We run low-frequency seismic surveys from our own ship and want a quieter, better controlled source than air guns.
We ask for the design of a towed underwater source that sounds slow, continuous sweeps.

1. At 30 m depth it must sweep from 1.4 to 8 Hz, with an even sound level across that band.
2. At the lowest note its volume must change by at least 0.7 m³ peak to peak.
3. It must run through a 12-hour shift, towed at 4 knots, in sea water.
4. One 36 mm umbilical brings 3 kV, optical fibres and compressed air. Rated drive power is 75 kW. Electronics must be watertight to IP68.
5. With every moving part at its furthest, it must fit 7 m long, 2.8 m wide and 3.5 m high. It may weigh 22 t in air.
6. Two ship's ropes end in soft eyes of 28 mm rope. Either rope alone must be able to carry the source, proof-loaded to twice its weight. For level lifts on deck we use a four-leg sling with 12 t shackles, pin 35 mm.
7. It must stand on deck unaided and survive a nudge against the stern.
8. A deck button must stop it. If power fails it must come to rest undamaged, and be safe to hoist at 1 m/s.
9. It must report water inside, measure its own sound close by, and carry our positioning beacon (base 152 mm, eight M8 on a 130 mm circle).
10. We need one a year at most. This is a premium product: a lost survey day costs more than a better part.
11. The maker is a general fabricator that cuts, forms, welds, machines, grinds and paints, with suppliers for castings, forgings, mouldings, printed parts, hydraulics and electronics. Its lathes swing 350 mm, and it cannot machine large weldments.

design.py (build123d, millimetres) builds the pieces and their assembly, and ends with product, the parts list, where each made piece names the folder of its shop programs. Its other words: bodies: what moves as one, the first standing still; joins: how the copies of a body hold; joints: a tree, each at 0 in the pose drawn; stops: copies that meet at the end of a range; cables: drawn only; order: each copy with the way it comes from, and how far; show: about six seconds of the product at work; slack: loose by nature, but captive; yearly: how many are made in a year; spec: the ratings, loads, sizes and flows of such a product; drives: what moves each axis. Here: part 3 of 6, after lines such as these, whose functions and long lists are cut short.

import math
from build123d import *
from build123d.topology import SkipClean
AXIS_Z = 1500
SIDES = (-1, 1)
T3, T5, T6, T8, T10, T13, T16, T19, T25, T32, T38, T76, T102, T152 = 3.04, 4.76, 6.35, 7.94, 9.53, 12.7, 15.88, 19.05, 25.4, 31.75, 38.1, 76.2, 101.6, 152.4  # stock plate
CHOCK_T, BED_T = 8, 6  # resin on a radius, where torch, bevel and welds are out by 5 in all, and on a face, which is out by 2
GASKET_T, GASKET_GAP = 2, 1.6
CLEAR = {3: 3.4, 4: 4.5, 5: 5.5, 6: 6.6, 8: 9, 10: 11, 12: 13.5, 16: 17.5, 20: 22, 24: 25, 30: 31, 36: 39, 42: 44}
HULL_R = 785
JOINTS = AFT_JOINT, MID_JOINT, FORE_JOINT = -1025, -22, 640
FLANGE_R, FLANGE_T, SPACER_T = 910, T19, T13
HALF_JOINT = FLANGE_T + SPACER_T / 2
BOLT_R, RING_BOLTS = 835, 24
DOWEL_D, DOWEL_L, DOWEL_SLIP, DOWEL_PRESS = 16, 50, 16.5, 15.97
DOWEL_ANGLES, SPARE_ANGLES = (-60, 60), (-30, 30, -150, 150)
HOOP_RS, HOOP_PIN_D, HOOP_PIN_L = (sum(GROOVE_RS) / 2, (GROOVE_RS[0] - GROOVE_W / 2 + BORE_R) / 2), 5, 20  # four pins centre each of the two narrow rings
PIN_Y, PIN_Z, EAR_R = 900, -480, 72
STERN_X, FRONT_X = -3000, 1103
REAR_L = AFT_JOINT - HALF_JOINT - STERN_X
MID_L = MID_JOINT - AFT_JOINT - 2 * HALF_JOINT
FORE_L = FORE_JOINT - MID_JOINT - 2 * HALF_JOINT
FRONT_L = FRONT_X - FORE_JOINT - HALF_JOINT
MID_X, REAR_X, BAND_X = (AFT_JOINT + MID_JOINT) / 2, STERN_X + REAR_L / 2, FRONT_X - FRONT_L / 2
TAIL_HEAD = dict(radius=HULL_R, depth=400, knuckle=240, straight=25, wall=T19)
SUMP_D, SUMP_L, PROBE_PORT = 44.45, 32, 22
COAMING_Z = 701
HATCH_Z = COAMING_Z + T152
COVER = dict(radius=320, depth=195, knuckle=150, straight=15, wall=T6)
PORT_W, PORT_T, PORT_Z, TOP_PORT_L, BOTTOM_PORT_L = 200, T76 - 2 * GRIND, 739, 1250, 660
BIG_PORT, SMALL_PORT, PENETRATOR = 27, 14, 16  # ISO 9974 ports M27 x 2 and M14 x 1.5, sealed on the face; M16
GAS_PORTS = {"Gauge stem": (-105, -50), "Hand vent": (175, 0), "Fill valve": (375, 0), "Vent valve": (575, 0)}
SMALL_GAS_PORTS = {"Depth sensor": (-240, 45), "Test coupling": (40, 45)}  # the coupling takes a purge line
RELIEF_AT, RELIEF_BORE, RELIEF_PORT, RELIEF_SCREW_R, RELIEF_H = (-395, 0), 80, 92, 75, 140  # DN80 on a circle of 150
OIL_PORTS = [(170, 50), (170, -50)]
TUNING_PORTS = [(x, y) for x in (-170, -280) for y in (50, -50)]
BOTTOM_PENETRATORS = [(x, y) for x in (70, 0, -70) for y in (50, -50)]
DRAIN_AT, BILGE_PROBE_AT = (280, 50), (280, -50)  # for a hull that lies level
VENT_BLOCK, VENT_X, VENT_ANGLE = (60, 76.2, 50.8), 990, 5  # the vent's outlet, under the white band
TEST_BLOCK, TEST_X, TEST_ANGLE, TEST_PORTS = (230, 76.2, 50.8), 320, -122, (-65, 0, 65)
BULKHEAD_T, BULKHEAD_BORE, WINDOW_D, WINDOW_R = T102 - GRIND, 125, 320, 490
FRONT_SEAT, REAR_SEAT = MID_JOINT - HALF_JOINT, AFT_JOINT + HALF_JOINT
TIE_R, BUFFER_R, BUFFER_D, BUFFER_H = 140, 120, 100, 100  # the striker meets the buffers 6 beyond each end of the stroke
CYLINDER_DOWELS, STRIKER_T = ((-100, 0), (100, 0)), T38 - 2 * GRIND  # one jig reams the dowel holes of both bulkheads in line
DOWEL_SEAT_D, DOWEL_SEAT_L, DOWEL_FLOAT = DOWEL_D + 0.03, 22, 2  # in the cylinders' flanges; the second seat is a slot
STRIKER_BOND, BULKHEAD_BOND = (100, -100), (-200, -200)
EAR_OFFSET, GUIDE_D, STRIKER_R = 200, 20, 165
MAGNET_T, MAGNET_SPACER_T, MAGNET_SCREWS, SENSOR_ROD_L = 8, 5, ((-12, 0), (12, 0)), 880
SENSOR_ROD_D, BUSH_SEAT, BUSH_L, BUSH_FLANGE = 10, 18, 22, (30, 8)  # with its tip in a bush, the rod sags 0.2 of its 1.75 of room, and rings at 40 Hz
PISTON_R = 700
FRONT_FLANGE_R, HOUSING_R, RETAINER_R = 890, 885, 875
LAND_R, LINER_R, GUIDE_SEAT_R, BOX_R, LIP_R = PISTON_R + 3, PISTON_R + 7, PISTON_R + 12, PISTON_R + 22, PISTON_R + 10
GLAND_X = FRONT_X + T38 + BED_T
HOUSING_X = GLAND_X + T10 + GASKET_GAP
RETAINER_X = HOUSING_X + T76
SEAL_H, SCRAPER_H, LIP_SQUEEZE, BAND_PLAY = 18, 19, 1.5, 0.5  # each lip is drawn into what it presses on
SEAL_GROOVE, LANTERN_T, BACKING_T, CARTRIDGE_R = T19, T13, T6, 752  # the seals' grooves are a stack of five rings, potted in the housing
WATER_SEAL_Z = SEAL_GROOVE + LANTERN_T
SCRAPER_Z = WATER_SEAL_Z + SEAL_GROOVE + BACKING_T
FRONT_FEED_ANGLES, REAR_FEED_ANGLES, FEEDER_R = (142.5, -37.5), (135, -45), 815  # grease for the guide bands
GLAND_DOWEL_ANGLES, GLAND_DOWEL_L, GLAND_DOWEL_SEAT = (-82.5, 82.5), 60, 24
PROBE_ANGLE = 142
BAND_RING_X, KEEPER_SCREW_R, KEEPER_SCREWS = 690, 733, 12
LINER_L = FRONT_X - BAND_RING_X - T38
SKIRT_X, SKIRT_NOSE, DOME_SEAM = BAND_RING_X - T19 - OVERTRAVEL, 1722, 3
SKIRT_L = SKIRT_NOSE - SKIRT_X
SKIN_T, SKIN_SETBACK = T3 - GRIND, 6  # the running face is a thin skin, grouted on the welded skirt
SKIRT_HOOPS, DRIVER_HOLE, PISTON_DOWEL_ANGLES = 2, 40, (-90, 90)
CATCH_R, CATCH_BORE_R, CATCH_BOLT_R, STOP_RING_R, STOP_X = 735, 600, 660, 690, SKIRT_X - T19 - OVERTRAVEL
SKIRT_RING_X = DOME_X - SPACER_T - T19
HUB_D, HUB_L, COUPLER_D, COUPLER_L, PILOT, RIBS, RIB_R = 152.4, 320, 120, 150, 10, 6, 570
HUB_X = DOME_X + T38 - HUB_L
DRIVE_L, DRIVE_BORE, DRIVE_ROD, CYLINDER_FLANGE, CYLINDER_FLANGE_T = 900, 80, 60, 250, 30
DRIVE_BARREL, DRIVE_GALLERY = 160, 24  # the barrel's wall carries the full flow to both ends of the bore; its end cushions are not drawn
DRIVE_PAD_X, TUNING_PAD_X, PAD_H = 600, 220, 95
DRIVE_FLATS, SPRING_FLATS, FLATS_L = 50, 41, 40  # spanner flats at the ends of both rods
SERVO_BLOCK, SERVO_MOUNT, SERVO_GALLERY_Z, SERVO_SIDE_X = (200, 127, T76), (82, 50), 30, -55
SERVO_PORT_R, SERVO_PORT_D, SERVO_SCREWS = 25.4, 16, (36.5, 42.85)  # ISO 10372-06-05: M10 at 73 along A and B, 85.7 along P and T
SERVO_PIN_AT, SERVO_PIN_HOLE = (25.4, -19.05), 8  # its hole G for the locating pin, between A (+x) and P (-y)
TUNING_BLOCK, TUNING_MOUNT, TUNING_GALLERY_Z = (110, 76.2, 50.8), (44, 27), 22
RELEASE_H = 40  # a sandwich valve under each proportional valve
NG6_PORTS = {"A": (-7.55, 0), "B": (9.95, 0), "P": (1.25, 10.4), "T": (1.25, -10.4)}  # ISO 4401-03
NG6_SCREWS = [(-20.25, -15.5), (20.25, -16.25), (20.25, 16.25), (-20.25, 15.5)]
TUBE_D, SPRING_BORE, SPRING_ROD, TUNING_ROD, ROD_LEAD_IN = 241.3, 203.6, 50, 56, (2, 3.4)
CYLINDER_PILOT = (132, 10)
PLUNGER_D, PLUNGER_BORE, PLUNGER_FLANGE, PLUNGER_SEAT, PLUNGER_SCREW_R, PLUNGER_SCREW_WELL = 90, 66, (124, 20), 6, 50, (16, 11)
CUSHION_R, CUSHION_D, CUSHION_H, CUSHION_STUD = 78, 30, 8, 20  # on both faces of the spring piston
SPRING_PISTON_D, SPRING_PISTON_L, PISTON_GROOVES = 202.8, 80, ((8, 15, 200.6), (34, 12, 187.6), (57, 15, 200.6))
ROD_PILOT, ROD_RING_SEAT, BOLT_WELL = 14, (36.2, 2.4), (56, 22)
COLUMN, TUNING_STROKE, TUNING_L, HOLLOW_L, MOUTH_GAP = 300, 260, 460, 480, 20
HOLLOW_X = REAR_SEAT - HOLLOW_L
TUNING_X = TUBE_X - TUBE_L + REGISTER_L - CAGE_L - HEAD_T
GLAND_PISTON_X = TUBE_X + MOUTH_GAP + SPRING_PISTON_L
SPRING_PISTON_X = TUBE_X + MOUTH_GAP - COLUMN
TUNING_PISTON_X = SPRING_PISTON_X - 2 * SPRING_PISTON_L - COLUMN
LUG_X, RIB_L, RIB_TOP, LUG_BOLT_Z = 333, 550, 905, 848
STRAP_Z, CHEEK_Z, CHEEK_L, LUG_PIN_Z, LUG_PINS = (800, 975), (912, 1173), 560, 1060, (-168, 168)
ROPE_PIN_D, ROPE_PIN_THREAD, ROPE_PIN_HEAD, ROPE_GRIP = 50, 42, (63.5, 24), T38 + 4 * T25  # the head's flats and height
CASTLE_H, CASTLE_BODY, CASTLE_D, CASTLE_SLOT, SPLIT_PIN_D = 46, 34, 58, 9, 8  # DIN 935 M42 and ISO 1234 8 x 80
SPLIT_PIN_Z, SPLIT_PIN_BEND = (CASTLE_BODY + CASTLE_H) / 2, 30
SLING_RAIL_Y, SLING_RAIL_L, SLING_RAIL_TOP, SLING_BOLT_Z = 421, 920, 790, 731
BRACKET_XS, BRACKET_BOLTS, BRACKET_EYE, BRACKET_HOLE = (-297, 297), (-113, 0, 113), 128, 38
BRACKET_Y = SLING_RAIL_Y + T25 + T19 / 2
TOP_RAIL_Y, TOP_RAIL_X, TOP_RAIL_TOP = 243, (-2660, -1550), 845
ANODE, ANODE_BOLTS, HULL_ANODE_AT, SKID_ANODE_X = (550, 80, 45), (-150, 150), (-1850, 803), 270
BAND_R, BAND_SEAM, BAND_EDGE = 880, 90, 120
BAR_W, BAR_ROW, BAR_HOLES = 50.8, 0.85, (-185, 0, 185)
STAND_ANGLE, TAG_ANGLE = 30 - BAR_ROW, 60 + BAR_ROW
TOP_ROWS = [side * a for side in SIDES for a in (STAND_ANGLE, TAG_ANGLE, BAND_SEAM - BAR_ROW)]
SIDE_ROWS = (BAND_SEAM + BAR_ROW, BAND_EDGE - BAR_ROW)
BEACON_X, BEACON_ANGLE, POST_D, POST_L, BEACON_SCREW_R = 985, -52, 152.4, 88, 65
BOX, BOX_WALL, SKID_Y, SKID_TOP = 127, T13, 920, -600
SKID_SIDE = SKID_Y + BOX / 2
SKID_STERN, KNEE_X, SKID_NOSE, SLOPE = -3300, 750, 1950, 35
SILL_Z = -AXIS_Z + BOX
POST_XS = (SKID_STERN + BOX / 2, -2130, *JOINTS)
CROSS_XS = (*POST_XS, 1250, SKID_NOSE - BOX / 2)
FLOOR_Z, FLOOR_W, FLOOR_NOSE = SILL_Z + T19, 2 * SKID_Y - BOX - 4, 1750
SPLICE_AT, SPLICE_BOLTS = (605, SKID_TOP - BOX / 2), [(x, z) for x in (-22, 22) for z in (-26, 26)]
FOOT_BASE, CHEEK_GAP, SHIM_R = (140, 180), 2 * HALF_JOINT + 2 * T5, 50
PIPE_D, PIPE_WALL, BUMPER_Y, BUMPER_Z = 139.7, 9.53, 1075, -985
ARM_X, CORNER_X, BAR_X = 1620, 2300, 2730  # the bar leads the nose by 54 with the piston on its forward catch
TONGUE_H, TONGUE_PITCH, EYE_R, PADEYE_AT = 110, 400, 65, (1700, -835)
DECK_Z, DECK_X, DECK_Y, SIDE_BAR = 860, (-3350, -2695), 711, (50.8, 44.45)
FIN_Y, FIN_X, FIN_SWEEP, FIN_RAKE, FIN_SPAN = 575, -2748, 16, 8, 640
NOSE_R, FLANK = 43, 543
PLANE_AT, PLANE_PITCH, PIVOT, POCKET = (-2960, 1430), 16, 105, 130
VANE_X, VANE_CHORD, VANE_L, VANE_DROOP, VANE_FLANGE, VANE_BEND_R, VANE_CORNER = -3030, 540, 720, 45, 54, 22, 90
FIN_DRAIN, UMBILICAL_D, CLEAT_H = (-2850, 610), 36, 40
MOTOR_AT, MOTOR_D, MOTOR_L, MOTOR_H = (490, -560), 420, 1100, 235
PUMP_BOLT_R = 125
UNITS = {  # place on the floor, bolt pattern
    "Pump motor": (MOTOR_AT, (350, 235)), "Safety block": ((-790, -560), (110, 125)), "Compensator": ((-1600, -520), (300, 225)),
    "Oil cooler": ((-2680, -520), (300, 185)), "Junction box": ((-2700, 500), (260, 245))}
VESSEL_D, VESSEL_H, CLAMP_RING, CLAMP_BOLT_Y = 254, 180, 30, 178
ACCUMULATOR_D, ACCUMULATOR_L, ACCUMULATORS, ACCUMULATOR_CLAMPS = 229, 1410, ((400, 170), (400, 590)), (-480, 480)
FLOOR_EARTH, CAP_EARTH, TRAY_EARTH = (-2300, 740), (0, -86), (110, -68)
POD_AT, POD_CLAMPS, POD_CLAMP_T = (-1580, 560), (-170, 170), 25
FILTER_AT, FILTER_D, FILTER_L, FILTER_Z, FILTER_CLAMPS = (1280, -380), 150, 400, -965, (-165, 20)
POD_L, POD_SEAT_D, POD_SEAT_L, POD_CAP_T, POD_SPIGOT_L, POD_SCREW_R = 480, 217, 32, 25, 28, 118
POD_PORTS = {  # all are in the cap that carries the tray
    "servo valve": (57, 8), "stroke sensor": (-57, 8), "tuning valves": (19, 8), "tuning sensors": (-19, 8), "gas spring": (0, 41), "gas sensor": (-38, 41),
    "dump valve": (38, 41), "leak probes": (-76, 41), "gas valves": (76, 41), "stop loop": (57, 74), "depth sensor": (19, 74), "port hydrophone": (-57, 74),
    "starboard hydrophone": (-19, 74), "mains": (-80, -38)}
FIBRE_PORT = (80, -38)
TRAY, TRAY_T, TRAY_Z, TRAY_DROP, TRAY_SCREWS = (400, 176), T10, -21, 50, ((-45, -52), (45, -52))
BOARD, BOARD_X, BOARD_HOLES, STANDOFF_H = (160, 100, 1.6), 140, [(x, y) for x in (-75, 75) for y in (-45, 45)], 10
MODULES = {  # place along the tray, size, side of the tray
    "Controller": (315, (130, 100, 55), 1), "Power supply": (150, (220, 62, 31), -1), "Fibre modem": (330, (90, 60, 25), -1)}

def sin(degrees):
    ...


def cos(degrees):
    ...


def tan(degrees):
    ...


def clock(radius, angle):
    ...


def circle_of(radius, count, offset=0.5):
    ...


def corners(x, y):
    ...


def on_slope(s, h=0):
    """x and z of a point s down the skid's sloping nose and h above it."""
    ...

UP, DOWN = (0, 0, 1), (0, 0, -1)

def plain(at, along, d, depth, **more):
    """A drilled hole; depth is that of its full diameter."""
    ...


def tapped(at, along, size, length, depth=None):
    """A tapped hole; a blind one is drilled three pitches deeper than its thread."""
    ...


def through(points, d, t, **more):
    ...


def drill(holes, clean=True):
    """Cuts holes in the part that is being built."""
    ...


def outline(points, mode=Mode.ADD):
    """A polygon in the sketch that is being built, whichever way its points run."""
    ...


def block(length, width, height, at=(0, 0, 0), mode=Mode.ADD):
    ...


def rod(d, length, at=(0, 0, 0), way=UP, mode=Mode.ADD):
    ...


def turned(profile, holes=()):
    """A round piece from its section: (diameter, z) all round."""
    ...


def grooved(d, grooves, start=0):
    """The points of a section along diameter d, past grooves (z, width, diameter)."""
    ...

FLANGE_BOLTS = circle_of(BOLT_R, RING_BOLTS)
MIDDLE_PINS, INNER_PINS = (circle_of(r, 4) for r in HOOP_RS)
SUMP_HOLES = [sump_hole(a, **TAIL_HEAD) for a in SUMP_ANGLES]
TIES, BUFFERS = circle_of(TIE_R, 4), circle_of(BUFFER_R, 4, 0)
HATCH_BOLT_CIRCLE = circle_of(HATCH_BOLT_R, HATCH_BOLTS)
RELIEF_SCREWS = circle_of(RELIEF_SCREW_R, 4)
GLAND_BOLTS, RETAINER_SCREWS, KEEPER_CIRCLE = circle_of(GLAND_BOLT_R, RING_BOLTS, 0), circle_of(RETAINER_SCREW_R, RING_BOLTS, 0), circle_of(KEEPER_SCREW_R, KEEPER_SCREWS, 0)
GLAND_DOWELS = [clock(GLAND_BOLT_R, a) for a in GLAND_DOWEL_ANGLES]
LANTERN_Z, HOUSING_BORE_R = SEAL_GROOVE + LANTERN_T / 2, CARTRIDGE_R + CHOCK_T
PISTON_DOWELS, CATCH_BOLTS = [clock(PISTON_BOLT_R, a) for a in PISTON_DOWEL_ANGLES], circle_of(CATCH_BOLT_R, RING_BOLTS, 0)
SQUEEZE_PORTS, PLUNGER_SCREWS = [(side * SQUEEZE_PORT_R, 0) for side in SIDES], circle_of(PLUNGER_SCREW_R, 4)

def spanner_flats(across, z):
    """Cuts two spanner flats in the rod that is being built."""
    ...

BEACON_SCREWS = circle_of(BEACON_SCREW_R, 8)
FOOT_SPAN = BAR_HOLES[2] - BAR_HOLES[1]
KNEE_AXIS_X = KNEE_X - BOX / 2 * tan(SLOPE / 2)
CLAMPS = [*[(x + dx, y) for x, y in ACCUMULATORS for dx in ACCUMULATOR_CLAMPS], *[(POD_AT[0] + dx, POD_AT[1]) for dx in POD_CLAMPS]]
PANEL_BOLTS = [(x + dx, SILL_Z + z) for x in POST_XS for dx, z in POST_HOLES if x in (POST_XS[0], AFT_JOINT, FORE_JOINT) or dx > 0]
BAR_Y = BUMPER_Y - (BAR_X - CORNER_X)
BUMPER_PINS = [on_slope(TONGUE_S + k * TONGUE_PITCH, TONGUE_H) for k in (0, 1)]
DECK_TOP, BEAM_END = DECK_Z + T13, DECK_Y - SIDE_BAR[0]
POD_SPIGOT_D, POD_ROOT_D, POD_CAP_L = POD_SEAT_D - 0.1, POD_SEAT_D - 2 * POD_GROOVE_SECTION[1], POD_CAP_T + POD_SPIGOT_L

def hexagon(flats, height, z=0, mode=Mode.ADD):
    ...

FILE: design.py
def split_pin():
    """It lies along z with its middle at the origin: the eye stands on the edges of the castle's slot, and the legs are bent apart over those opposite."""
    d, edge = SPLIT_PIN_D - 0.5, math.sqrt(CASTLE_D ** 2 - CASTLE_SLOT ** 2) / 2 + 0.1
    eye_z, bend_z = edge + math.sqrt(d ** 2 - CASTLE_SLOT ** 2 / 4), CASTLE_SLOT / 2 * tan(SPLIT_PIN_BEND) - edge - d / 4 / cos(SPLIT_PIN_BEND)
    with BuildPart() as part:
        rod(d, eye_z - d / 2 - bend_z + 2, (0, 0, bend_z - 2))
        with Locations(Plane.XZ * Pos(0, eye_z)):
            Cylinder(d, d - 1)
            Cylinder(d / 2 + 0.5, d + 1, mode=Mode.SUBTRACT)
        for side in SIDES:
            with Locations(Pos(0, 0, bend_z) * Rot(0, side * (90 + SPLIT_PIN_BEND), 0)):
                Box(d / 2, d - 1, 24, align=(Align.CENTER, Align.CENTER, Align.MIN))
    return part.part


def socket_screw(d, length, form):
    head, top, key = {
        "ISO4762": ([({3: 5.5, 4: 7, 5: 8.5, 6: 10, 8: 13, 10: 16}.get(d, 1.5 * d), z) for z in (0, d)], d, {3: 2.5, 4: 3, 5: 4, 6: 5, 8: 6, 10: 8, 12: 10, 20: 17}.get(d)),
        "ISO7380": ([(1.75 * d, 0), (1.75 * d, 0.1 * d), (1.45 * d, 0.33 * d), (0.85 * d, 0.55 * d)], 0.55 * d, 5),
        "ISO10642": ([(2.24 * d, 0)], 0, {10: 6, 12: 8}.get(d))}[form]
    with BuildPart() as part:
        with BuildSketch(Plane.XZ):
            outline([(u / 2, z) for u, z in [(0, -length), (d, -length), (d, -0.62 * d * (top == 0)), *head, (0, top)]])
        revolve(axis=Axis.Z)
        hexagon(key, d, top - 0.4 * d, Mode.SUBTRACT)
    return part.part


def round_stock(d, length, way=UP, bore=0):
    with BuildPart() as part:
        rod(d, length, way=way)
        if bore:
            rod(bore, length, way=way, mode=Mode.SUBTRACT)
    return part.part


def o_ring(bore, cord):
    with BuildPart() as part:
        Torus((bore + cord) / 2, cord / 2)
    return part.part


def u_cup(inner_r, outer_r, height, squeeze, lip=0):
    """A lip seal with its heel on z = 0; a scraper has a lip that stands out along the shaft."""
    w = outer_r - inner_r
    over = squeeze / w
    section = [(0.1, 0), (0.95, 0), (1 + over, 0.8), (0.9, 1), (0.7, 1), (0.5, 0.5), (0.3, 1), (0.1, 1), (-over, 0.8)]
    if lip:
        section = [(0.1, 0), (1, 0), (1, 1), (0.42, 1), (0.4, 1 + lip / height), (-over, 1.15 + lip / height), (0.1, 1)]
    return turned([(2 * (inner_r + u * w), v * height) for u, v in section])


def ring_terminal(hole, width, t, tube, barrel, length):
    """Its palm lies on z = 0, and the wire leaves along x."""
    end = length - width / 2
    with BuildPart() as part:
        rod(width, t)
        block(end - barrel + 1, 0.8 * tube, t, ((end - barrel + 1) / 2, 0, 0))
        rod(tube, barrel, (end - barrel, 0, tube / 2), (1, 0, 0))
        rod(hole, t, mode=Mode.SUBTRACT)
    return part.part


def screw_in(size, stub, flats, body, bore=0, outlet=None):
    """A unit that screws into a port at z = 0: its body is steps of (diameter, height); outlet is the height, length and diameter of a hose end toward +x."""
    with BuildPart() as part:
        rod(size, stub, way=DOWN)
        hexagon(flats, 14)
        z = 14
        for d, height in body:
            rod(d, height, (0, 0, z))
            z += height
        if outlet:
            rod(outlet[2], outlet[1], (0, 0, outlet[0]), (1, 0, 0))
        if bore:
            rod(bore, z + stub, (0, 0, -stub), mode=Mode.SUBTRACT)
    return part.part


# ---------------------------------------------------------------- bought units
FITTING_H, PENETRATOR_H, DEPTH_SENSOR_H = 60, 70, 70
WASHER_T, WIDE_WASHER_T, HUB_WASHER_T, BONDED_SEAL_T = 3, 2.5, 5, 1
COUPLER_X = HUB_X + PILOT - COUPLER_L
DRIVE_TAIL_X = MID_X + STRIKER_T / 2
DRIVE_ROD_L = COUPLER_X - DRIVE_TAIL_X
TUNING_REACH, PLUNGER_REACH = TUNING_PISTON_X + ROD_PILOT - TUNING_X, HOLLOW_X - GLAND_PISTON_X + PLUNGER_SEAT
HOLLOW_BARREL, TRANSDUCER = 170, (34, 280, (95, 0, 70))
DRIVE_PAD_TAPS = [tapped((y, PAD_H, DRIVE_PAD_X + x), (0, -1, 0), 10, 28) for x, y in corners(*SERVO_MOUNT)]
TUNING_PAD_TAPS = [tapped((y, PAD_H, TUNING_PAD_X + x), (0, -1, 0), 8, 20) for x, y in corners(*TUNING_MOUNT)]
DRIVE_ROD_TAPS = [tapped((0, 0, 0), UP, 24, 54)]
TUNING_ROD_TAPS = [tapped((0, 0, -TUNING_REACH), UP, 24, 54)]
TIE_TAPS = [tapped((*p, 0), UP, 20, CYLINDER_FLANGE_T, CYLINDER_FLANGE_T + 1) for p in TIES]
PLUNGER_TAPS = [tapped((*p, -PLUNGER_REACH), UP, 8, PLUNGER_FLANGE[1], PLUNGER_FLANGE[1] + 1) for p in PLUNGER_SCREWS]
COUPLER_TAPS = [tapped((0, 0, COUPLER_L), DOWN, 24, 48), plain((0, 0, 0), UP, 40, 60, tap=42, tap_depth=56, pitch=2)]
MOTOR_TAPS = [tapped((-MOTOR_L / 2, y, MOTOR_H + z), (1, 0, 0), 16, 30) for y, z in circle_of(PUMP_BOLT_R, 4)]
COLLAR_W = 15
COLLAR_SCREW = (-5, 15.5, COLLAR_W / 2)
COLLAR_TAPS = [tapped((1, *COLLAR_SCREW[1:]), (1, 0, 0), 5, 16)]
SHACKLE_JAW, SHACKLE_BAR, SHACKLE_PIN, SHACKLE_EYE, SHACKLE_BOW, SHACKLE_L, SHACKLE_TILT = 51, 32, 35, 72, 83, 136, 15
SHACKLE_W = SHACKLE_JAW + 2 * SHACKLE_BAR
SHACKLE_THREAD = 33
SHACKLE_TAPS = [tapped((0, 0, -SHACKLE_JAW / 2), DOWN, SHACKLE_THREAD, SHACKLE_BAR, SHACKLE_BAR + 1)]
TERMINALS = {5: (5.3, 8.5, 1.7, 4.8, 7, 20), 8: (8.4, 13, 2, 7.5, 11, 30)}
FILTER_OUTLET, BEND_PATH = 40, [(0, 30), (0, 215), (-140, 110), (-140, -20)]
FILTER_TAPS = [tapped((0, FILTER_OUTLET, FILTER_L / 2), DOWN, BIG_PORT, 22)]
STEM_H, GAUGE_D, GAUGE_W = 165, 130, 56
STEM_TAPS = [tapped((0, 0, STEM_H), DOWN, 20, 20)]
STANDOFF_TAPS = [tapped((0, 0, STANDOFF_H), DOWN, 3, 6.5, 7)]
BEACON_FLANGE, BEACON_L, BEACON_D = 25, 215, 116
FOOT_T = 18


def cylinder_body(length, barrel, bore, chamber, rod_d, pad_z, pad, ports, mouth, gallery, through_rod):
    """Flange, barrel and valve pad of the cylinder that is being built; each port of the pad leads through the wall to one end of the bore."""
    wall_r = (barrel + bore) / 4
    block(CYLINDER_FLANGE, CYLINDER_FLANGE, CYLINDER_FLANGE_T)
    rod(barrel, length)
    rod(barrel + 24, 90, (0, 0, length - 90))
    block(pad[1], PAD_H, pad[0], (0, PAD_H / 2, pad_z - pad[0] / 2))
    if not through_rod:
        rod(*CYLINDER_PILOT, way=DOWN)
    rod(bore, chamber[1] - chamber[0], (0, 0, chamber[0]), mode=Mode.SUBTRACT)
    rod(rod_d + 0.1, (length if through_rod else chamber[0]) + CYLINDER_PILOT[1], (0, 0, -CYLINDER_PILOT[1]), mode=Mode.SUBTRACT)
    for port, end in zip(ports, (chamber[0] + mouth, chamber[1] - mouth)):
        rod(mouth, PAD_H, (0, wall_r - mouth / 2, pad_z + port), (0, 1, 0), Mode.SUBTRACT)
        rod(gallery, abs(end - pad_z - port), (0, wall_r, min(end, pad_z + port)), mode=Mode.SUBTRACT)
        rod(gallery + 1, wall_r + (gallery + 1) / 2, (0, 0, end), (0, 1, 0), Mode.SUBTRACT)


def dowel_seats(z):
    """Cuts a round seat for the dowel that places the cylinder that is being built, and a radial slot for the one that clocks it."""
    first, (x, y) = CYLINDER_DOWELS
    for p in (first, (x - DOWEL_FLOAT, y), (x + DOWEL_FLOAT, y)):
        rod(DOWEL_SEAT_D, DOWEL_SEAT_L, (*p, z), mode=Mode.SUBTRACT)
    block(2 * DOWEL_FLOAT, DOWEL_SEAT_D, DOWEL_SEAT_L, (x, y, z), Mode.SUBTRACT)


def drive_cylinder():
    with BuildPart() as part:
        cylinder_body(DRIVE_L, DRIVE_BARREL, DRIVE_BORE, (100, DRIVE_L - 100), DRIVE_ROD, DRIVE_PAD_X, SERVO_BLOCK, (-SERVO_PORT_R, SERVO_PORT_R), SERVO_PORT_D, DRIVE_GALLERY, True)
        dowel_seats(0)
        drill([*DRIVE_PAD_TAPS, *through(TIES, CLEAR[20], CYLINDER_FLANGE_T)])
    return part.part


def drive_rod():
    with BuildPart() as part:
        rod(DRIVE_ROD, DRIVE_ROD_L)
        rod(DRIVE_BORE - 0.1, 100, (0, 0, FRONT_SEAT + DRIVE_L / 2 - 50 - DRIVE_TAIL_X))
        rod(42, 50, (0, 0, DRIVE_ROD_L))
        spanner_flats(DRIVE_FLATS, 0)
        drill(DRIVE_ROD_TAPS)
    return part.part


TUNING_CHAMBER, TUNING_MOUTH, TUNING_GALLERY, TUNING_PAD_PORTS = (70, 130 + TUNING_STROKE), 7.5, 6.5, [-NG6_PORTS[port][0] for port in "BA"]


def tuning_cylinder():
    with BuildPart() as part:
        cylinder_body(TUNING_L, 130, 100, TUNING_CHAMBER, TUNING_ROD, TUNING_PAD_X, TUNING_BLOCK, TUNING_PAD_PORTS, TUNING_MOUTH, TUNING_GALLERY, False)
        rod(46, 90, (0, 0, TUNING_L))
        drill([*TUNING_PAD_TAPS, *through(TIES, CLEAR[20], CYLINDER_FLANGE_T)])
    return part.part


def tuning_rod():
    with BuildPart() as part:
        rod(SPRING_ROD, ROD_PILOT + 1, (0, 0, -TUNING_REACH))
        rod(TUNING_ROD, TUNING_REACH + 70 + TUNING_STROKE, (0, 0, ROD_PILOT + 1 - TUNING_REACH))
        rod(99.9, 60, (0, 0, 70 + TUNING_STROKE))
        drill(TUNING_ROD_TAPS)
    return part.part


def hollow_cylinder():
    """The spring rod runs through its centre tube; the ring between that tube and the bore has the area of the tuning cylinder's piston."""
    base = HOLLOW_L - CYLINDER_FLANGE_T
    with BuildPart() as part:
        cylinder_body(HOLLOW_L, HOLLOW_BARREL, 120, TUNING_CHAMBER, PLUNGER_D, TUNING_PAD_X, TUNING_BLOCK, TUNING_PAD_PORTS, TUNING_MOUTH, TUNING_GALLERY, False)
        block(CYLINDER_FLANGE, CYLINDER_FLANGE, CYLINDER_FLANGE_T, (0, 0, base))
        rod(*TRANSDUCER)
        rod(PLUNGER_BORE, HOLLOW_L)
        rod(SPRING_ROD + 4, HOLLOW_L, mode=Mode.SUBTRACT)
        dowel_seats(HOLLOW_L - DOWEL_SEAT_L)
        drill([*TUNING_PAD_TAPS, *TIE_TAPS, *[plain((*p, base), UP, CLEAR[20], CYLINDER_FLANGE_T + 1) for p in TIES]])
    return part.part


def hollow_plunger():
    with BuildPart() as part:
        rod(*PLUNGER_FLANGE, (0, 0, -PLUNGER_REACH))
        rod(PLUNGER_D, PLUNGER_REACH + TUNING_CHAMBER[1], (0, 0, -PLUNGER_REACH))
        rod(119.9, 60, (0, 0, 70 + TUNING_STROKE))
        rod(PLUNGER_BORE + 0.1, PLUNGER_REACH + TUNING_CHAMBER[1], (0, 0, -PLUNGER_REACH), mode=Mode.SUBTRACT)
        drill(PLUNGER_TAPS)
    return part.part


def guide_band():
    """Grease runs round a groove in its back, and through four holes to a groove in its bore."""
    width, inner, outer = T38 - 0.1, 2 * (PISTON_R + BAND_PLAY), 2 * GUIDE_SEAT_R
    return turned([(outer, 0), *grooved(outer, [(width / 2 - 3, 6, outer - 4)]), (outer, width), (inner + 3, width), (inner, width - 4),
                   *grooved(inner, [(width / 2 - 3, 6, inner + 4)])[::-1], (inner, 4), (inner + 3, 0)],
                  [plain((*clock(GUIDE_SEAT_R, a), width / 2), (*clock(-1, a), 0), 5, GUIDE_SEAT_R - PISTON_R) for a in range(0, 360, 90)])


def relief_valve():
    with BuildPart() as part:
        rod(195, 44)
        rod(175, RELIEF_H)
        rod(195, 16, (0, 0, RELIEF_H - 16))
        rod(RELIEF_BORE - 4, 115, (0, 0, 84), (-1, 0, 0))
        rod(RELIEF_BORE - 10, 100, (-20, 0, 84), (-1, 0, 0), Mode.SUBTRACT)
        rod(RELIEF_BORE, 40, mode=Mode.SUBTRACT)
        drill(through(RELIEF_SCREWS, CLEAR[12], RELIEF_H))
    return part.part


def rod_coupler():
    return turned([(0, 0), (72, 0), (72, 45), (COUPLER_D, 55), (COUPLER_D, COUPLER_L - 1), (COUPLER_D - 2, COUPLER_L), (0, COUPLER_L)], COUPLER_TAPS)


def servo_valve():
    with BuildPart() as part:
        block(120, 104, 75)
        rod(T6, 6, (*SERVO_PIN_AT, 0), DOWN)
        rod(56, 140, (-70, 0, 38), (1, 0, 0))
        block(66, 56, 50, (0, 0, 75))
        rod(24, 65, (0, 0, 102), (-1, 0, 0))
        drill([*through(corners(*SERVO_SCREWS), CLEAR[10], 75), *[plain((*p, 0), UP, SERVO_PORT_D, 15) for p in circle_of(SERVO_PORT_R, 4, 0)]])
    return part.part


def proportional_valve():
    with BuildPart() as part:
        block(70, 46, 50)
        rod(44, 220, (-110, 0, 27), (1, 0, 0))
        for side in SIDES:
            block(30, 30, 40, (side * 70, 0, 45))
        drill([*through(NG6_SCREWS, CLEAR[5], 50), *[plain((*p, 0), UP, 7, 10) for p in NG6_PORTS.values()]])
    return part.part


def release_valve():
    """The solenoid is on one end, the relief cartridge on the other."""
    with BuildPart() as part:
        block(70, 46, RELEASE_H)
        rod(36, 100, (0, 0, RELEASE_H / 2), (1, 0, 0))
        rod(26, 80, (0, 0, RELEASE_H / 2), (-1, 0, 0))
        drill([*through(NG6_SCREWS, CLEAR[5], RELEASE_H), *through(NG6_PORTS.values(), 7, RELEASE_H)])
    return part.part

def stroke_sensor():
    with BuildPart() as part:
        add(screw_in(18, 20, 46, [(44, 70), (16, 20)]))
        rod(SENSOR_ROD_D, SENSOR_ROD_L, way=DOWN)
    return part.part


def buffer():
    return turned([(0, -24), (12, -24), (12, 0), (BUFFER_D, 0), (BUFFER_D, BUFFER_H - 12), (BUFFER_D - 20, BUFFER_H), (0, BUFFER_H)])


def cushion():
    return turned([(0, -CUSHION_STUD), (8, -CUSHION_STUD), (8, 0), (CUSHION_D, 0), (CUSHION_D, CUSHION_H - 2), (CUSHION_D - 4, CUSHION_H), (0, CUSHION_H)])


def shaft_collar():
    with BuildPart() as part:
        rod(42, COLLAR_W)
        rod(GUIDE_D, COLLAR_W, mode=Mode.SUBTRACT)
        block(2, 30, COLLAR_W, (0, 15, 0), Mode.SUBTRACT)
        drill([*COLLAR_TAPS, plain((0, *COLLAR_SCREW[1:]), (-1, 0, 0), CLEAR[5], 20)])
        rod(9, 20, COLLAR_SCREW, (-1, 0, 0), Mode.SUBTRACT)
    return part.part


def shackle():
    """The pin's axis is z, and the bow lies toward x."""
    r, leg = (SHACKLE_BOW + SHACKLE_BAR) / 2, (SHACKLE_JAW + SHACKLE_BAR) / 2
    centre = SHACKLE_L - SHACKLE_BOW / 2
    with BuildPart() as part:
        with BuildLine(Plane.XZ) as bow:
            Spline((20, -leg), (centre, -r), (centre + r, 0), (centre, r), (20, leg), tangents=((1, 0), (-1, 0)))
        with BuildSketch(Plane(bow.line @ 0, z_dir=bow.line % 0)):
            Circle(SHACKLE_BAR / 2 - 0.5)
        sweep()
        for side in SIDES:
            rod(SHACKLE_EYE, SHACKLE_BAR, (0, 0, side * SHACKLE_JAW / 2), (0, 0, side))
        rod(SHACKLE_PIN + 1, SHACKLE_W / 2, mode=Mode.SUBTRACT)
        drill(SHACKLE_TAPS)
    return part.part


def shackle_pin():
    with BuildPart() as part:
        rod(SHACKLE_THREAD, SHACKLE_W, way=DOWN)
        rod(SHACKLE_PIN, SHACKLE_W - SHACKLE_BAR - 4, way=DOWN)
        rod(52, 10)
        block(36, 14, 42)
        rod(14, 16, (0, 8, 26), (0, -1, 0), Mode.SUBTRACT)
    return part.part


def cable_cleat():
    with BuildPart() as part:
        block(76, 44, CLEAT_H + 28)
        rod(12, 18, way=DOWN)
        rod(UMBILICAL_D, 44, (0, 22, CLEAT_H), (0, -1, 0), Mode.SUBTRACT)
    return part.part


def anode():
    with BuildPart() as part:
        block(*ANODE)
        chamfer(part.faces().sort_by(Axis.Z)[-1].edges(), 8)
        with Locations(*[(x, 0, ANODE[2]) for x in ANODE_BOLTS]):
            CounterBoreHole(CLEAR[12] / 2, 17, ANODE[2] / 2)
    return part.part


def beacon():
    with BuildPart() as part:
        rod(POST_D, BEACON_FLANGE)
        rod(BEACON_D, BEACON_L)
        drill(through(BEACON_SCREWS, CLEAR[8], BEACON_FLANGE))
    return part.part


def gauge_stem():
    with BuildPart() as part:
        add(screw_in(BIG_PORT, 16, 32, [(22, STEM_H - 54), (32, 40)], 6))
        drill(STEM_TAPS)
    return part.part


def gauge():
    with BuildPart() as part:
        add(screw_in(20, 16, 22, [(20, 20)]))
        rod(GAUGE_D, GAUGE_W, (0, GAUGE_W / 2, 20 + GAUGE_D / 2), (0, -1, 0))
        for inset, d in ((0, GAUGE_D - 26), (2, GAUGE_D - 18)):
            rod(d, 2, (0, inset - GAUGE_W / 2, 20 + GAUGE_D / 2), (0, 1, 0), Mode.SUBTRACT)
    return part.part


def standoff():
    with BuildPart() as part:
        hexagon(5.5, STANDOFF_H)
        rod(3, 6, way=DOWN)
        drill(STANDOFF_TAPS)
    return part.part


def module(name):
    _, (length, width, height), _ = MODULES[name]
    with BuildPart() as part:
        block(20, width + 30, 4)
        block(length, width, height - 4, (0, 0, 4))
        drill(through([(0, side * (width / 2 + 8)) for side in SIDES], CLEAR[4], 4))
    return part.part


def feet(name, web):
    """The two cross feet of a unit that is bolted to the floor."""
    x, y = UNITS[name][1]
    for side in SIDES:
        block(80, 2 * y + 56, FOOT_T, (side * x, 0, 0))
        block(40, *web, (side * x, 0, 0))
    drill(through(corners(x, y), CLEAR[16], FOOT_T))


def pump_motor():
    with BuildPart() as part:
        feet("Pump motor", (300, 120))
        rod(MOTOR_D, MOTOR_L - 40, (-MOTOR_L / 2, 0, MOTOR_H), (1, 0, 0))
        rod(MOTOR_D - 120, MOTOR_L, (-MOTOR_L / 2, 0, MOTOR_H), (1, 0, 0))
        block(180, 140, 260, (-280, 0, MOTOR_H))
        drill(MOTOR_TAPS)
    return part.part


def pump():
    with BuildPart() as part:
        rod(310, 20)
        rod(190, 320)
        block(130, 130, 110, (0, 65, 190))
        drill(through(circle_of(PUMP_BOLT_R, 4), CLEAR[16], 20))
    return part.part


def safety_block():
    with BuildPart() as part:
        feet("Safety block", (180, 40))
        block(280, 180, 170, (0, 0, FOOT_T))
        for x, d, height in ((-95, 50, 270), (0, 44, 250)):
            rod(d, height - FOOT_T, (x, -45, FOOT_T))
    return part.part


def compensator():
    with BuildPart() as part:
        feet("Compensator", (260, 110))
        rod(380, 800, (-400, 0, 215), (1, 0, 0))
        rod(220, 900, (-450, 0, 215), (1, 0, 0))
    return part.part


def oil_cooler():
    with BuildPart() as part:
        feet("Oil cooler", (290, 280))
        for y in (-105, -35, 35, 105):
            for z in (80, 160, 240):
                rod(42, 600, (-300, y, z), (1, 0, 0))
    return part.part


def junction_box():
    with BuildPart() as part:
        feet("Junction box", (400, 40))
        block(640, 410, 330, (0, 0, FOOT_T))
        block(670, 430, 20, (0, 0, FOOT_T + 330))
        rod(90, 460, (0, 100, 200), (-1, 0, 0))
    return part.part


def vessel(d, length, neck):
    end = [(0, 0), (neck, 0), (neck, 50), (0.6 * d, 50 + 0.08 * d), (0.9 * d, 50 + 0.24 * d), (d, 50 + 0.42 * d)]
    return turned([*[(u, z - length / 2) for u, z in end], *[(u, length / 2 - z) for u, z in end[::-1]]])


def oil_filter():
    half = FILTER_L / 2
    return turned([(0, -half - 40), (44, -half - 40), (44, -half), (FILTER_D, -half), (FILTER_D, half), (0, half)], FILTER_TAPS)


def return_bend():
    with BuildPart() as part:
        with BuildLine(Plane.YZ):
            FilletPolyline(*BEND_PATH, radius=35)
        with BuildSketch(Plane.XY.offset(BEND_PATH[0][1])):
            Circle(17)
        sweep()
        add(screw_in(BIG_PORT, 16, 41, [(46, 30)]))
        rod(46, 40, (0, *BEND_PATH[-1]))
    return part.part


# ---------------------------------------------------------------- places
FORE, AFT, PORT, STARBOARD = (1, 0, 0), (-1, 0, 0), (0, 1, 0), (0, -1, 0)


def heading(x, y, z):
    """From the vehicle's axes to the product's frame."""
    return y, -x, z


def point(x, y, z):
    return heading(x, y, AXIS_Z + z)


def aim(x, y, z, way, x_dir=FORE):
    return Plane(point(x, y, z), x_dir=heading(*x_dir), z_dir=heading(*way)).location


def ahead(x, y=0, z=0):
    """The piece's z points to the nose, its y up."""
    return aim(x, y, z, FORE, PORT)


def astern(x, y=0, z=0):
    return aim(x, y, z, AFT, STARBOARD)


def level(x, y, z):
    return aim(x, y, z, UP, FORE)


def upright(x, y, z, t):
    """A plate that stands fore and aft, centred on y."""
    return aim(x, y + t / 2, z, STARBOARD, FORE)


def outboard(x, y, z):
    return aim(x, y, z, PORT if y > 0 else STARBOARD, FORE)


def radial(x, r, angle):
    return aim(x, *clock(r, angle), (0, *clock(1, angle)), FORE)


def halves(x, length):
    return [ahead(x), astern(x + length)]


def on(place, points, z=0):
    return [place * Pos(*p, z) for p in points]


FLIP = Rot(180, 0, 0)
HATCH_TOP = HATCH_Z + T19 + GASKET_GAP
SQUEEZE = (GASKET_T - GASKET_GAP) / 2
TOP_PORT, BOTTOM_PORT = level(REAR_X, 0, PORT_Z), aim(MID_X, 0, -PORT_Z, DOWN, FORE)
SERVO_PLACE = level(FRONT_SEAT + DRIVE_PAD_X, 0, PAD_H)
TUNING_PLACES = [level(TUNING_X - TUNING_PAD_X, 0, PAD_H), aim(HOLLOW_X + TUNING_PAD_X, 0, PAD_H, UP, AFT)]
STRIKER_PLACE, MAGNET_PLACE = ahead(MID_X - STRIKER_T / 2), ahead(DRIVE_TAIL_X, 0, EAR_OFFSET)
BULKHEAD_PLACES = [astern(REAR_SEAT + BULKHEAD_T), ahead(FRONT_SEAT - BULKHEAD_T)]
BOND_PLACES = [STRIKER_PLACE * Pos(*STRIKER_BOND, STRIKER_T) * Rot(0, 0, -45), BULKHEAD_PLACES[0] * Pos(*BULKHEAD_BOND, 0) * FLIP * Rot(0, 0, 90)]
PISTON_PLACES = [astern(SPRING_PISTON_X), ahead(TUNING_PISTON_X), astern(GLAND_PISTON_X)]
GLAND_PISTON_PLACE, PLUNGER_SCREW_Z = PISTON_PLACES[2], SPRING_PISTON_L - PLUNGER_SCREW_WELL[1]
FIN_PLACES = [aim(FIN_X, side * (FIN_Y + NOSE_R), DECK_TOP, (-sin(FIN_SWEEP), 0, cos(FIN_SWEEP)), (-cos(FIN_SWEEP), 0, -sin(FIN_SWEEP))) for side in SIDES]
PLANE_PLACE = aim(PLANE_AT[0], -FIN_Y, PLANE_AT[1], PORT, (-cos(PLANE_PITCH), 0, sin(PLANE_PITCH)))
VANE_PLACES = [aim(VANE_X, side * BEAM_END, DECK_Z - SIDE_BAR[1] - T10, UP, (side, 0, 0)) for side in SIDES]
FEET = [(x, side * PIN_Y) for x in JOINTS for side in SIDES]
FOOT_ROWS = [-STAND_ANGLE, STAND_ANGLE, -TAG_ANGLE]
FOOT_PLACES = [radial(BAND_X + FOOT_SPAN / 2, BAND_R, a) for a in FOOT_ROWS]
STAND_PLACES = [place * Pos(0, T16 / 2, T6) * Rot(90, 0, 0) for place in FOOT_PLACES[:2]]
PANEL_SCREWS = [(x, a) for a in TOP_ROWS + [side * a for side in SIDES for a in SIDE_ROWS] for x in BAR_HOLES if a not in FOOT_ROWS or x < 0]
BEACON_PLACE = radial(BEACON_X, HULL_R + POST_L, BEACON_ANGLE)
BRACKETS = [(MID_X + x, side) for side in SIDES for x in BRACKET_XS]
ANODE_PLACES = [*[outboard(HULL_ANODE_AT[0], side * (TOP_RAIL_Y + T19), HULL_ANODE_AT[1]) for side in SIDES], *[outboard(SKID_ANODE_X, side * SKID_SIDE, SPLICE_AT[1]) for side in SIDES]]
SPLICE_PLACES = [outboard(SPLICE_AT[0], side * SKID_SIDE, SPLICE_AT[1]) for side in SIDES]
PINS = [(x, side, z) for side in SIDES for x, z in BUMPER_PINS]
POD_X, POD_Y, POD_Z = POD_AT[0] - POD_L / 2, POD_AT[1], FLOOR_Z + VESSEL_H
POD_CAPS = [astern(POD_X + POD_L + POD_CAP_T, POD_Y, POD_Z), ahead(POD_X - POD_CAP_T, POD_Y, POD_Z)]
TRAY_PLACE = aim(POD_X + POD_L - POD_SPIGOT_L, POD_Y, POD_Z + TRAY_Z, UP, AFT)
MODULE_PLACES = {name: TRAY_PLACE * (Pos(x, 0, TRAY_T) if side > 0 else Pos(x, 0, 0) * FLIP) for name, (x, _, side) in MODULES.items()}
FILTER_XS = [FILTER_AT[0] + x for x in FILTER_CLAMPS]
PUMP_PLACE = astern(MOTOR_AT[0] - MOTOR_L / 2, MOTOR_AT[1], FLOOR_Z + MOTOR_H)
GAS_PLACES = {name: TOP_PORT * Pos(*p, PORT_T) for name, p in {**GAS_PORTS, **SMALL_GAS_PORTS, "Relief valve": RELIEF_AT}.items()}
TEST_PLACE = radial(TEST_X, HULL_R, TEST_ANGLE) * Rot(0, 0, 180)
VENT_PLACE = radial(VENT_X, HULL_R, VENT_ANGLE) * Rot(0, 0, 90)
VENT_PORTS = [VENT_PLACE * Pos(side * VENT_BLOCK[0] / 2, 0, VENT_BLOCK[2] / 2) * Rot(0, 90 * side, 0) for side in SIDES]
TAIL_HEAD_PLACE = ahead(STERN_X - TAIL_HEAD["depth"] - TAIL_HEAD["straight"])
SUMP_PLACES = [TAIL_HEAD_PLACE * Plane(hole["at"], z_dir=hole["along"]).location * Pos(0, 0, TAIL_HEAD["wall"]) * FLIP for hole in SUMP_HOLES]
CASTLE_PLACES = [outboard(LUG_X + x, ROPE_GRIP / 2, LUG_PIN_Z) for x in LUG_PINS]
COLLAR_PLACES = [ahead(REAR_SEAT + BULKHEAD_T, 0, -EAR_OFFSET), astern(FRONT_SEAT - BULKHEAD_T, 0, -EAR_OFFSET)]
PINCH_RISE = CLAMP_RING + 8
PINCH_PLACES = [*[aim(x, y - 28, POD_Z + d / 2 + PINCH_RISE, STARBOARD) for (x, y), d in zip(CLAMPS, 4 * [ACCUMULATOR_D] + 2 * [VESSEL_D])],
                *[aim(x, FILTER_AT[1] - 28, FILTER_Z + FILTER_D / 2 + PINCH_RISE, STARBOARD) for x in FILTER_XS]]
SHACKLE_PLACES = [aim(x, side * BRACKET_Y, SLING_BOLT_Z + BRACKET_EYE + (SHACKLE_PIN - BRACKET_HOLE) / 2, (0, side, 0), (-cos(SHACKLE_TILT), 0, sin(SHACKLE_TILT))) for x, side in BRACKETS]
POD_EARTH_PLACES = [POD_CAPS[0] * Pos(*CAP_EARTH, POD_CAP_L) * Rot(0, 0, 180), TRAY_PLACE * Pos(*TRAY_EARTH, 0) * FLIP * Rot(0, 0, 180)]
FLOOR_EARTH_PLACE = aim(*FLOOR_EARTH, FLOOR_Z, UP, STARBOARD)

PLACES = {
    # skid
    "Sill": [aim(SKID_STERN, side * SKID_Y, SILL_Z - BOX / 2, FORE, UP) for side in SIDES],
    "Cross beam": [aim(x, BOX / 2 - SKID_Y, SILL_Z - BOX / 2, PORT, FORE) for x in CROSS_XS],
    "Skid post": [aim(x, side * SKID_Y, SILL_Z, UP, (side, 0, 0)) for x in POST_XS for side in SIDES],
    "Upper rail": [aim(SKID_STERN, side * SKID_Y, SKID_TOP - BOX / 2, FORE, UP) for side in SIDES],
    "Sloping beam": [aim(KNEE_AXIS_X, side * SKID_Y, SKID_TOP - BOX / 2, (cos(SLOPE), 0, -sin(SLOPE)), (sin(SLOPE), 0, cos(SLOPE))) for side in SIDES],
    "Slope rack": [upright(on_slope(40)[0], side * (SKID_Y - BOX / 2 + BOX_WALL + T10), on_slope(40)[1], T10) * Rot(0, 0, -SLOPE) for side in SIDES],
    "Aft floor": [level(0, 0, SILL_Z)],
    "Fore floor": [level(0, 0, SILL_Z)],
    "Foot base": [level(x, y, SKID_TOP) for x, y in FEET],
    "Foot cheek": [ahead(x + dx, y, PIN_Z) for x, y in FEET for dx in (CHEEK_GAP / 2, -CHEEK_GAP / 2 - T25)],
    "Foot shim": [ahead(x + dx, y, PIN_Z) for x, y in FEET for dx in (HALF_JOINT, -HALF_JOINT - T5)],
    "Foot pin": [ahead(x + CHEEK_GAP / 2 + T25, y, PIN_Z) for x, y in FEET],
    "Foot nut": [astern(x - CHEEK_GAP / 2 - T25, y, PIN_Z) for x, y in FEET],
    "Aft side panel": [upright(0, side * (SKID_SIDE + T10 / 2), 0, T10) for side in SIDES],
    "Fore side panel": [upright(0, side * (SKID_SIDE + T10 / 2), 0, T10) for side in SIDES],
    "Panel bolt": [outboard(x, side * (SKID_SIDE + T10), z) for side in SIDES for x, z in PANEL_BOLTS],
    "Splice plate": SPLICE_PLACES,
    "Splice bolt": [p for place in SPLICE_PLACES for p in on(place, SPLICE_BOLTS, T13)],
    "Anode": ANODE_PLACES,
    "Anode bolt": [p for place in ANODE_PLACES for p in on(place, [(x, 0) for x in ANODE_BOLTS], ANODE[2] / 2)],
    # bumper
    "Bumper tongue": [upright(x, side * (SKID_SIDE - T25 / 2), z, T25) * Rot(0, 0, -SLOPE) for x, side, z in PINS],
    "Bumper arm": [aim(ARM_X, side * BUMPER_Y, BUMPER_Z, FORE, (0, side, 0)) for side in SIDES],
    "Bumper corner": [aim(CORNER_X, side * BUMPER_Y, BUMPER_Z, (1, -side, 0), (1, side, 0)) for side in SIDES],
    "Bumper bar": [aim(BAR_X, -BAR_Y, BUMPER_Z, PORT, FORE)],
    "Bumper disc": [ahead(ARM_X - T19, side * BUMPER_Y, BUMPER_Z) for side in SIDES],
    "Bumper ear": [upright(x, side * BUMPER_Y, z, T25) * Rot(0, 0, 90) for x, side, z in PINS[::2]],
    "Bumper leg": [upright(x, side * BUMPER_Y, z, T25) * Rot(0, 0, 180) for x, side, z in PINS[1::2]],
    "Bumper padeye": [upright(PADEYE_AT[0], side * BUMPER_Y, PADEYE_AT[1], T25) for side in SIDES],
    "Padeye boss": [upright(PADEYE_AT[0], side * BUMPER_Y + face * (T25 + T10) / 2, PADEYE_AT[1], T10) for side in SIDES for face in SIDES],
    "Bumper spacer": [outboard(x, side * SKID_SIDE, z) for x, side, z in PINS],
    "Bumper bolt": [outboard(x, side * (BUMPER_Y + T25 / 2), z) for x, side, z in PINS],
    "Bumper nut": [outboard(x, side * (SKID_SIDE - T25), z) * FLIP for x, side, z in PINS],
    # hull
    "Rear barrel half": halves(STERN_X, REAR_L),
    "Mid barrel half": halves(REAR_SEAT, MID_L),
    "Fore barrel half": halves(MID_JOINT + HALF_JOINT, FORE_L),
    "Front barrel half": [ahead(FRONT_X - FRONT_L) * Rot(0, 0, a) for a in (0, 180)],
    "Tail head": [TAIL_HEAD_PLACE],
    "Sump boss": SUMP_PLACES,
    "Sump plug": [SUMP_PLACES[1] * Pos(0, 0, SUMP_L)],
    "Flange": [p for x in JOINTS for p in (ahead(x - HALF_JOINT), astern(x + HALF_JOINT))],
    "Spacer ring": [ahead(x - SPACER_T / 2) for x in JOINTS],
    "Middle groove ring": [ahead(x - SPACER_T / 2) for x in JOINTS],
    "Inner groove ring": [ahead(x - SPACER_T / 2) for x in JOINTS],
    "Inner hull O-ring": [ahead(x) for x in JOINTS],
    "Outer hull O-ring": [ahead(x) for x in JOINTS],
    "Dowel": [ahead(x - DOWEL_L / 2, *clock(BOLT_R, a)) for x in JOINTS for a in DOWEL_ANGLES],
    "Hoop pin": [ahead(x - HOOP_PIN_L / 2, *p) for x in JOINTS for p in MIDDLE_PINS + INNER_PINS],
    "Flange bolt": [ahead(x + HALF_JOINT, *p) for x in JOINTS for p in FLANGE_BOLTS],
    "Flange nut": [astern(x - HALF_JOINT, *p) for x in JOINTS for p in FLANGE_BOLTS],
    "Bulkhead": BULKHEAD_PLACES,
    "Cylinder dowel": [p for place in BULKHEAD_PLACES for p in on(place, CYLINDER_DOWELS, BULKHEAD_T - 20)],
    "Stop ring": [ahead(STOP_X - T38)],
    "Hatch coaming": [level(MID_X, 0, COAMING_Z)],
    "Hatch ring": [level(MID_X, 0, HATCH_Z)],
    "Hatch gasket": [level(MID_X, 0, HATCH_Z + T19 - SQUEEZE)],
    "Cover flange": [level(MID_X, 0, HATCH_TOP)],
    "Hatch cover": [level(MID_X, 0, HATCH_TOP + T16 + COVER["depth"] + COVER["straight"]) * FLIP],
    "Hatch bolt": on(level(MID_X, 0, HATCH_TOP), HATCH_BOLT_CIRCLE, T16),
    "Top port plate": [TOP_PORT],
    "Bottom port plate": [BOTTOM_PORT],
    "Test point block": [TEST_PLACE],
    "Test coupling": [*[TEST_PLACE * Pos(x, TEST_BLOCK[1] / 2, 20) * Rot(-90, 0, 0) for x in TEST_PORTS], GAS_PLACES["Test coupling"]],
    "Relief valve": [GAS_PLACES["Relief valve"]],
    "Relief screw": on(GAS_PLACES["Relief valve"], RELIEF_SCREWS, RELIEF_H),
    "Depth sensor": [GAS_PLACES["Depth sensor"]],
    "Drain plug": on(BOTTOM_PORT, [DRAIN_AT], PORT_T),
    "Fill valve": [GAS_PLACES["Fill valve"] * Rot(0, 0, 90)],
    "Vent valve": [GAS_PLACES["Vent valve"] * Rot(0, 0, 90)],
    "Hand vent": [GAS_PLACES["Hand vent"] * Rot(0, 0, -90)],
    "Vent block": [VENT_PLACE],
    "Non-return valve": VENT_PORTS[:1],
    "Gauge stem": [GAS_PLACES["Gauge stem"]],
    "Gauge": [GAS_PLACES["Gauge stem"] * Pos(0, 0, STEM_H)],
    "Gauge dial": [GAS_PLACES["Gauge stem"] * Pos(0, 4 - GAUGE_W / 2, STEM_H + 20 + GAUGE_D / 2) * Rot(90, 0, 0)],
    "Penetrator": [*on(BOTTOM_PORT, BOTTOM_PENETRATORS, PORT_T), *[p * FLIP for p in on(POD_CAPS[0], POD_PORTS.values())]],
    "Fibre penetrator": [POD_CAPS[0] * Pos(*FIBRE_PORT, 0) * FLIP],
    "Hose fitting": [*on(BOTTOM_PORT, OIL_PORTS, PORT_T), *[p * FLIP for p in on(BOTTOM_PORT, OIL_PORTS)],
                     *[SERVO_PLACE * Pos(-SERVO_BLOCK[0] / 2, side * SERVO_PORT_R, SERVO_GALLERY_Z) * Rot(0, -90, 0) for side in SIDES], VENT_PORTS[1]],
    "Small hose fitting": [*on(BOTTOM_PORT, TUNING_PORTS, PORT_T), *[p * FLIP for p in on(BOTTOM_PORT, TUNING_PORTS)],
                           *[place * Pos(NG6_PORTS["P"][0], side * TUNING_BLOCK[1] / 2, TUNING_GALLERY_Z) * Rot(-90 * side, 0, 0) for place in TUNING_PLACES for side in SIDES],
                           *on(TEST_PLACE, [(x, 0) for x in TEST_PORTS], TEST_BLOCK[2])],
    # front gland
    "Front flange": [ahead(FRONT_X)],
    "Guide liner half": halves(FRONT_X - LINER_L, LINER_L),
    "Band ring": [ahead(BAND_RING_X)],
    "Band chock": [ahead(BAND_RING_X), ahead(FRONT_X) * Rot(0, 0, REAR_FEED_ANGLES[0] - FRONT_FEED_ANGLES[0])],
    "Guide band": [ahead(BAND_RING_X + 0.05), ahead(FRONT_X + 0.05)],
    "Grease feeder": [*[radial(BAND_RING_X + T38 / 2, HULL_R, a) for a in REAR_FEED_ANGLES], *[astern(FRONT_X, *clock(FEEDER_R, a)) for a in FRONT_FEED_ANGLES]],
    "Band keeper": [astern(BAND_RING_X)],
    "Keeper screw": on(astern(BAND_RING_X), KEEPER_CIRCLE, T19),
    "Gland bed": [ahead(GLAND_X - BED_T)],
    "Gland plate": [ahead(GLAND_X)],
    "Gland gasket": [ahead(GLAND_X + T10 - SQUEEZE)],
    "Gland dowel": on(ahead(FRONT_X + T38 - GLAND_DOWEL_SEAT), GLAND_DOWELS),
    "Seal housing": [ahead(HOUSING_X)],
    "Gland bolt": on(astern(FRONT_X), GLAND_BOLTS),
    "Seal groove ring": [astern(HOUSING_X + SEAL_GROOVE), ahead(HOUSING_X + WATER_SEAL_Z), ahead(HOUSING_X + SCRAPER_Z)],
    "Lantern ring": [ahead(HOUSING_X + SEAL_GROOVE)],
    "Backing ring": [ahead(HOUSING_X + SCRAPER_Z - BACKING_T)],
    "Cartridge chock": [ahead(HOUSING_X)],
    "Main seal": [astern(HOUSING_X + SEAL_GROOVE), ahead(HOUSING_X + WATER_SEAL_Z)],
    "Scraper": [ahead(HOUSING_X + SCRAPER_Z)],
    "Seal retainer": [ahead(RETAINER_X)],
    "Retainer screw": on(ahead(RETAINER_X), RETAINER_SCREWS, T16),
    "Leak probe": [radial(HOUSING_X + LANTERN_Z, HOUSING_R, PROBE_ANGLE), *on(BOTTOM_PORT, [BILGE_PROBE_AT], PORT_T), SUMP_PLACES[0] * Pos(0, 0, SUMP_L)],
    # radiating piston
    "Skirt half": [ahead(SKIRT_X) * Rot(0, 0, a) for a in (0, 180)],
    "Skirt skin half": [ahead(SKIRT_X + SKIN_SETBACK) * Rot(0, 0, a) for a in (0, 180)],
    "Skirt grout": [ahead(SKIRT_X)],
    "Skirt ring": [ahead(SKIRT_RING_X)],
    "Skirt hoop": [ahead(SKIRT_X + SKIRT_L * (k + 1) / (SKIRT_HOOPS + 1)) for k in range(SKIRT_HOOPS)],
    "Tail ring": [ahead(SKIRT_X)],
    "Catch ring": [ahead(SKIRT_X - T19)],
    "Catch bolt": on(astern(SKIRT_X - T19), CATCH_BOLTS),
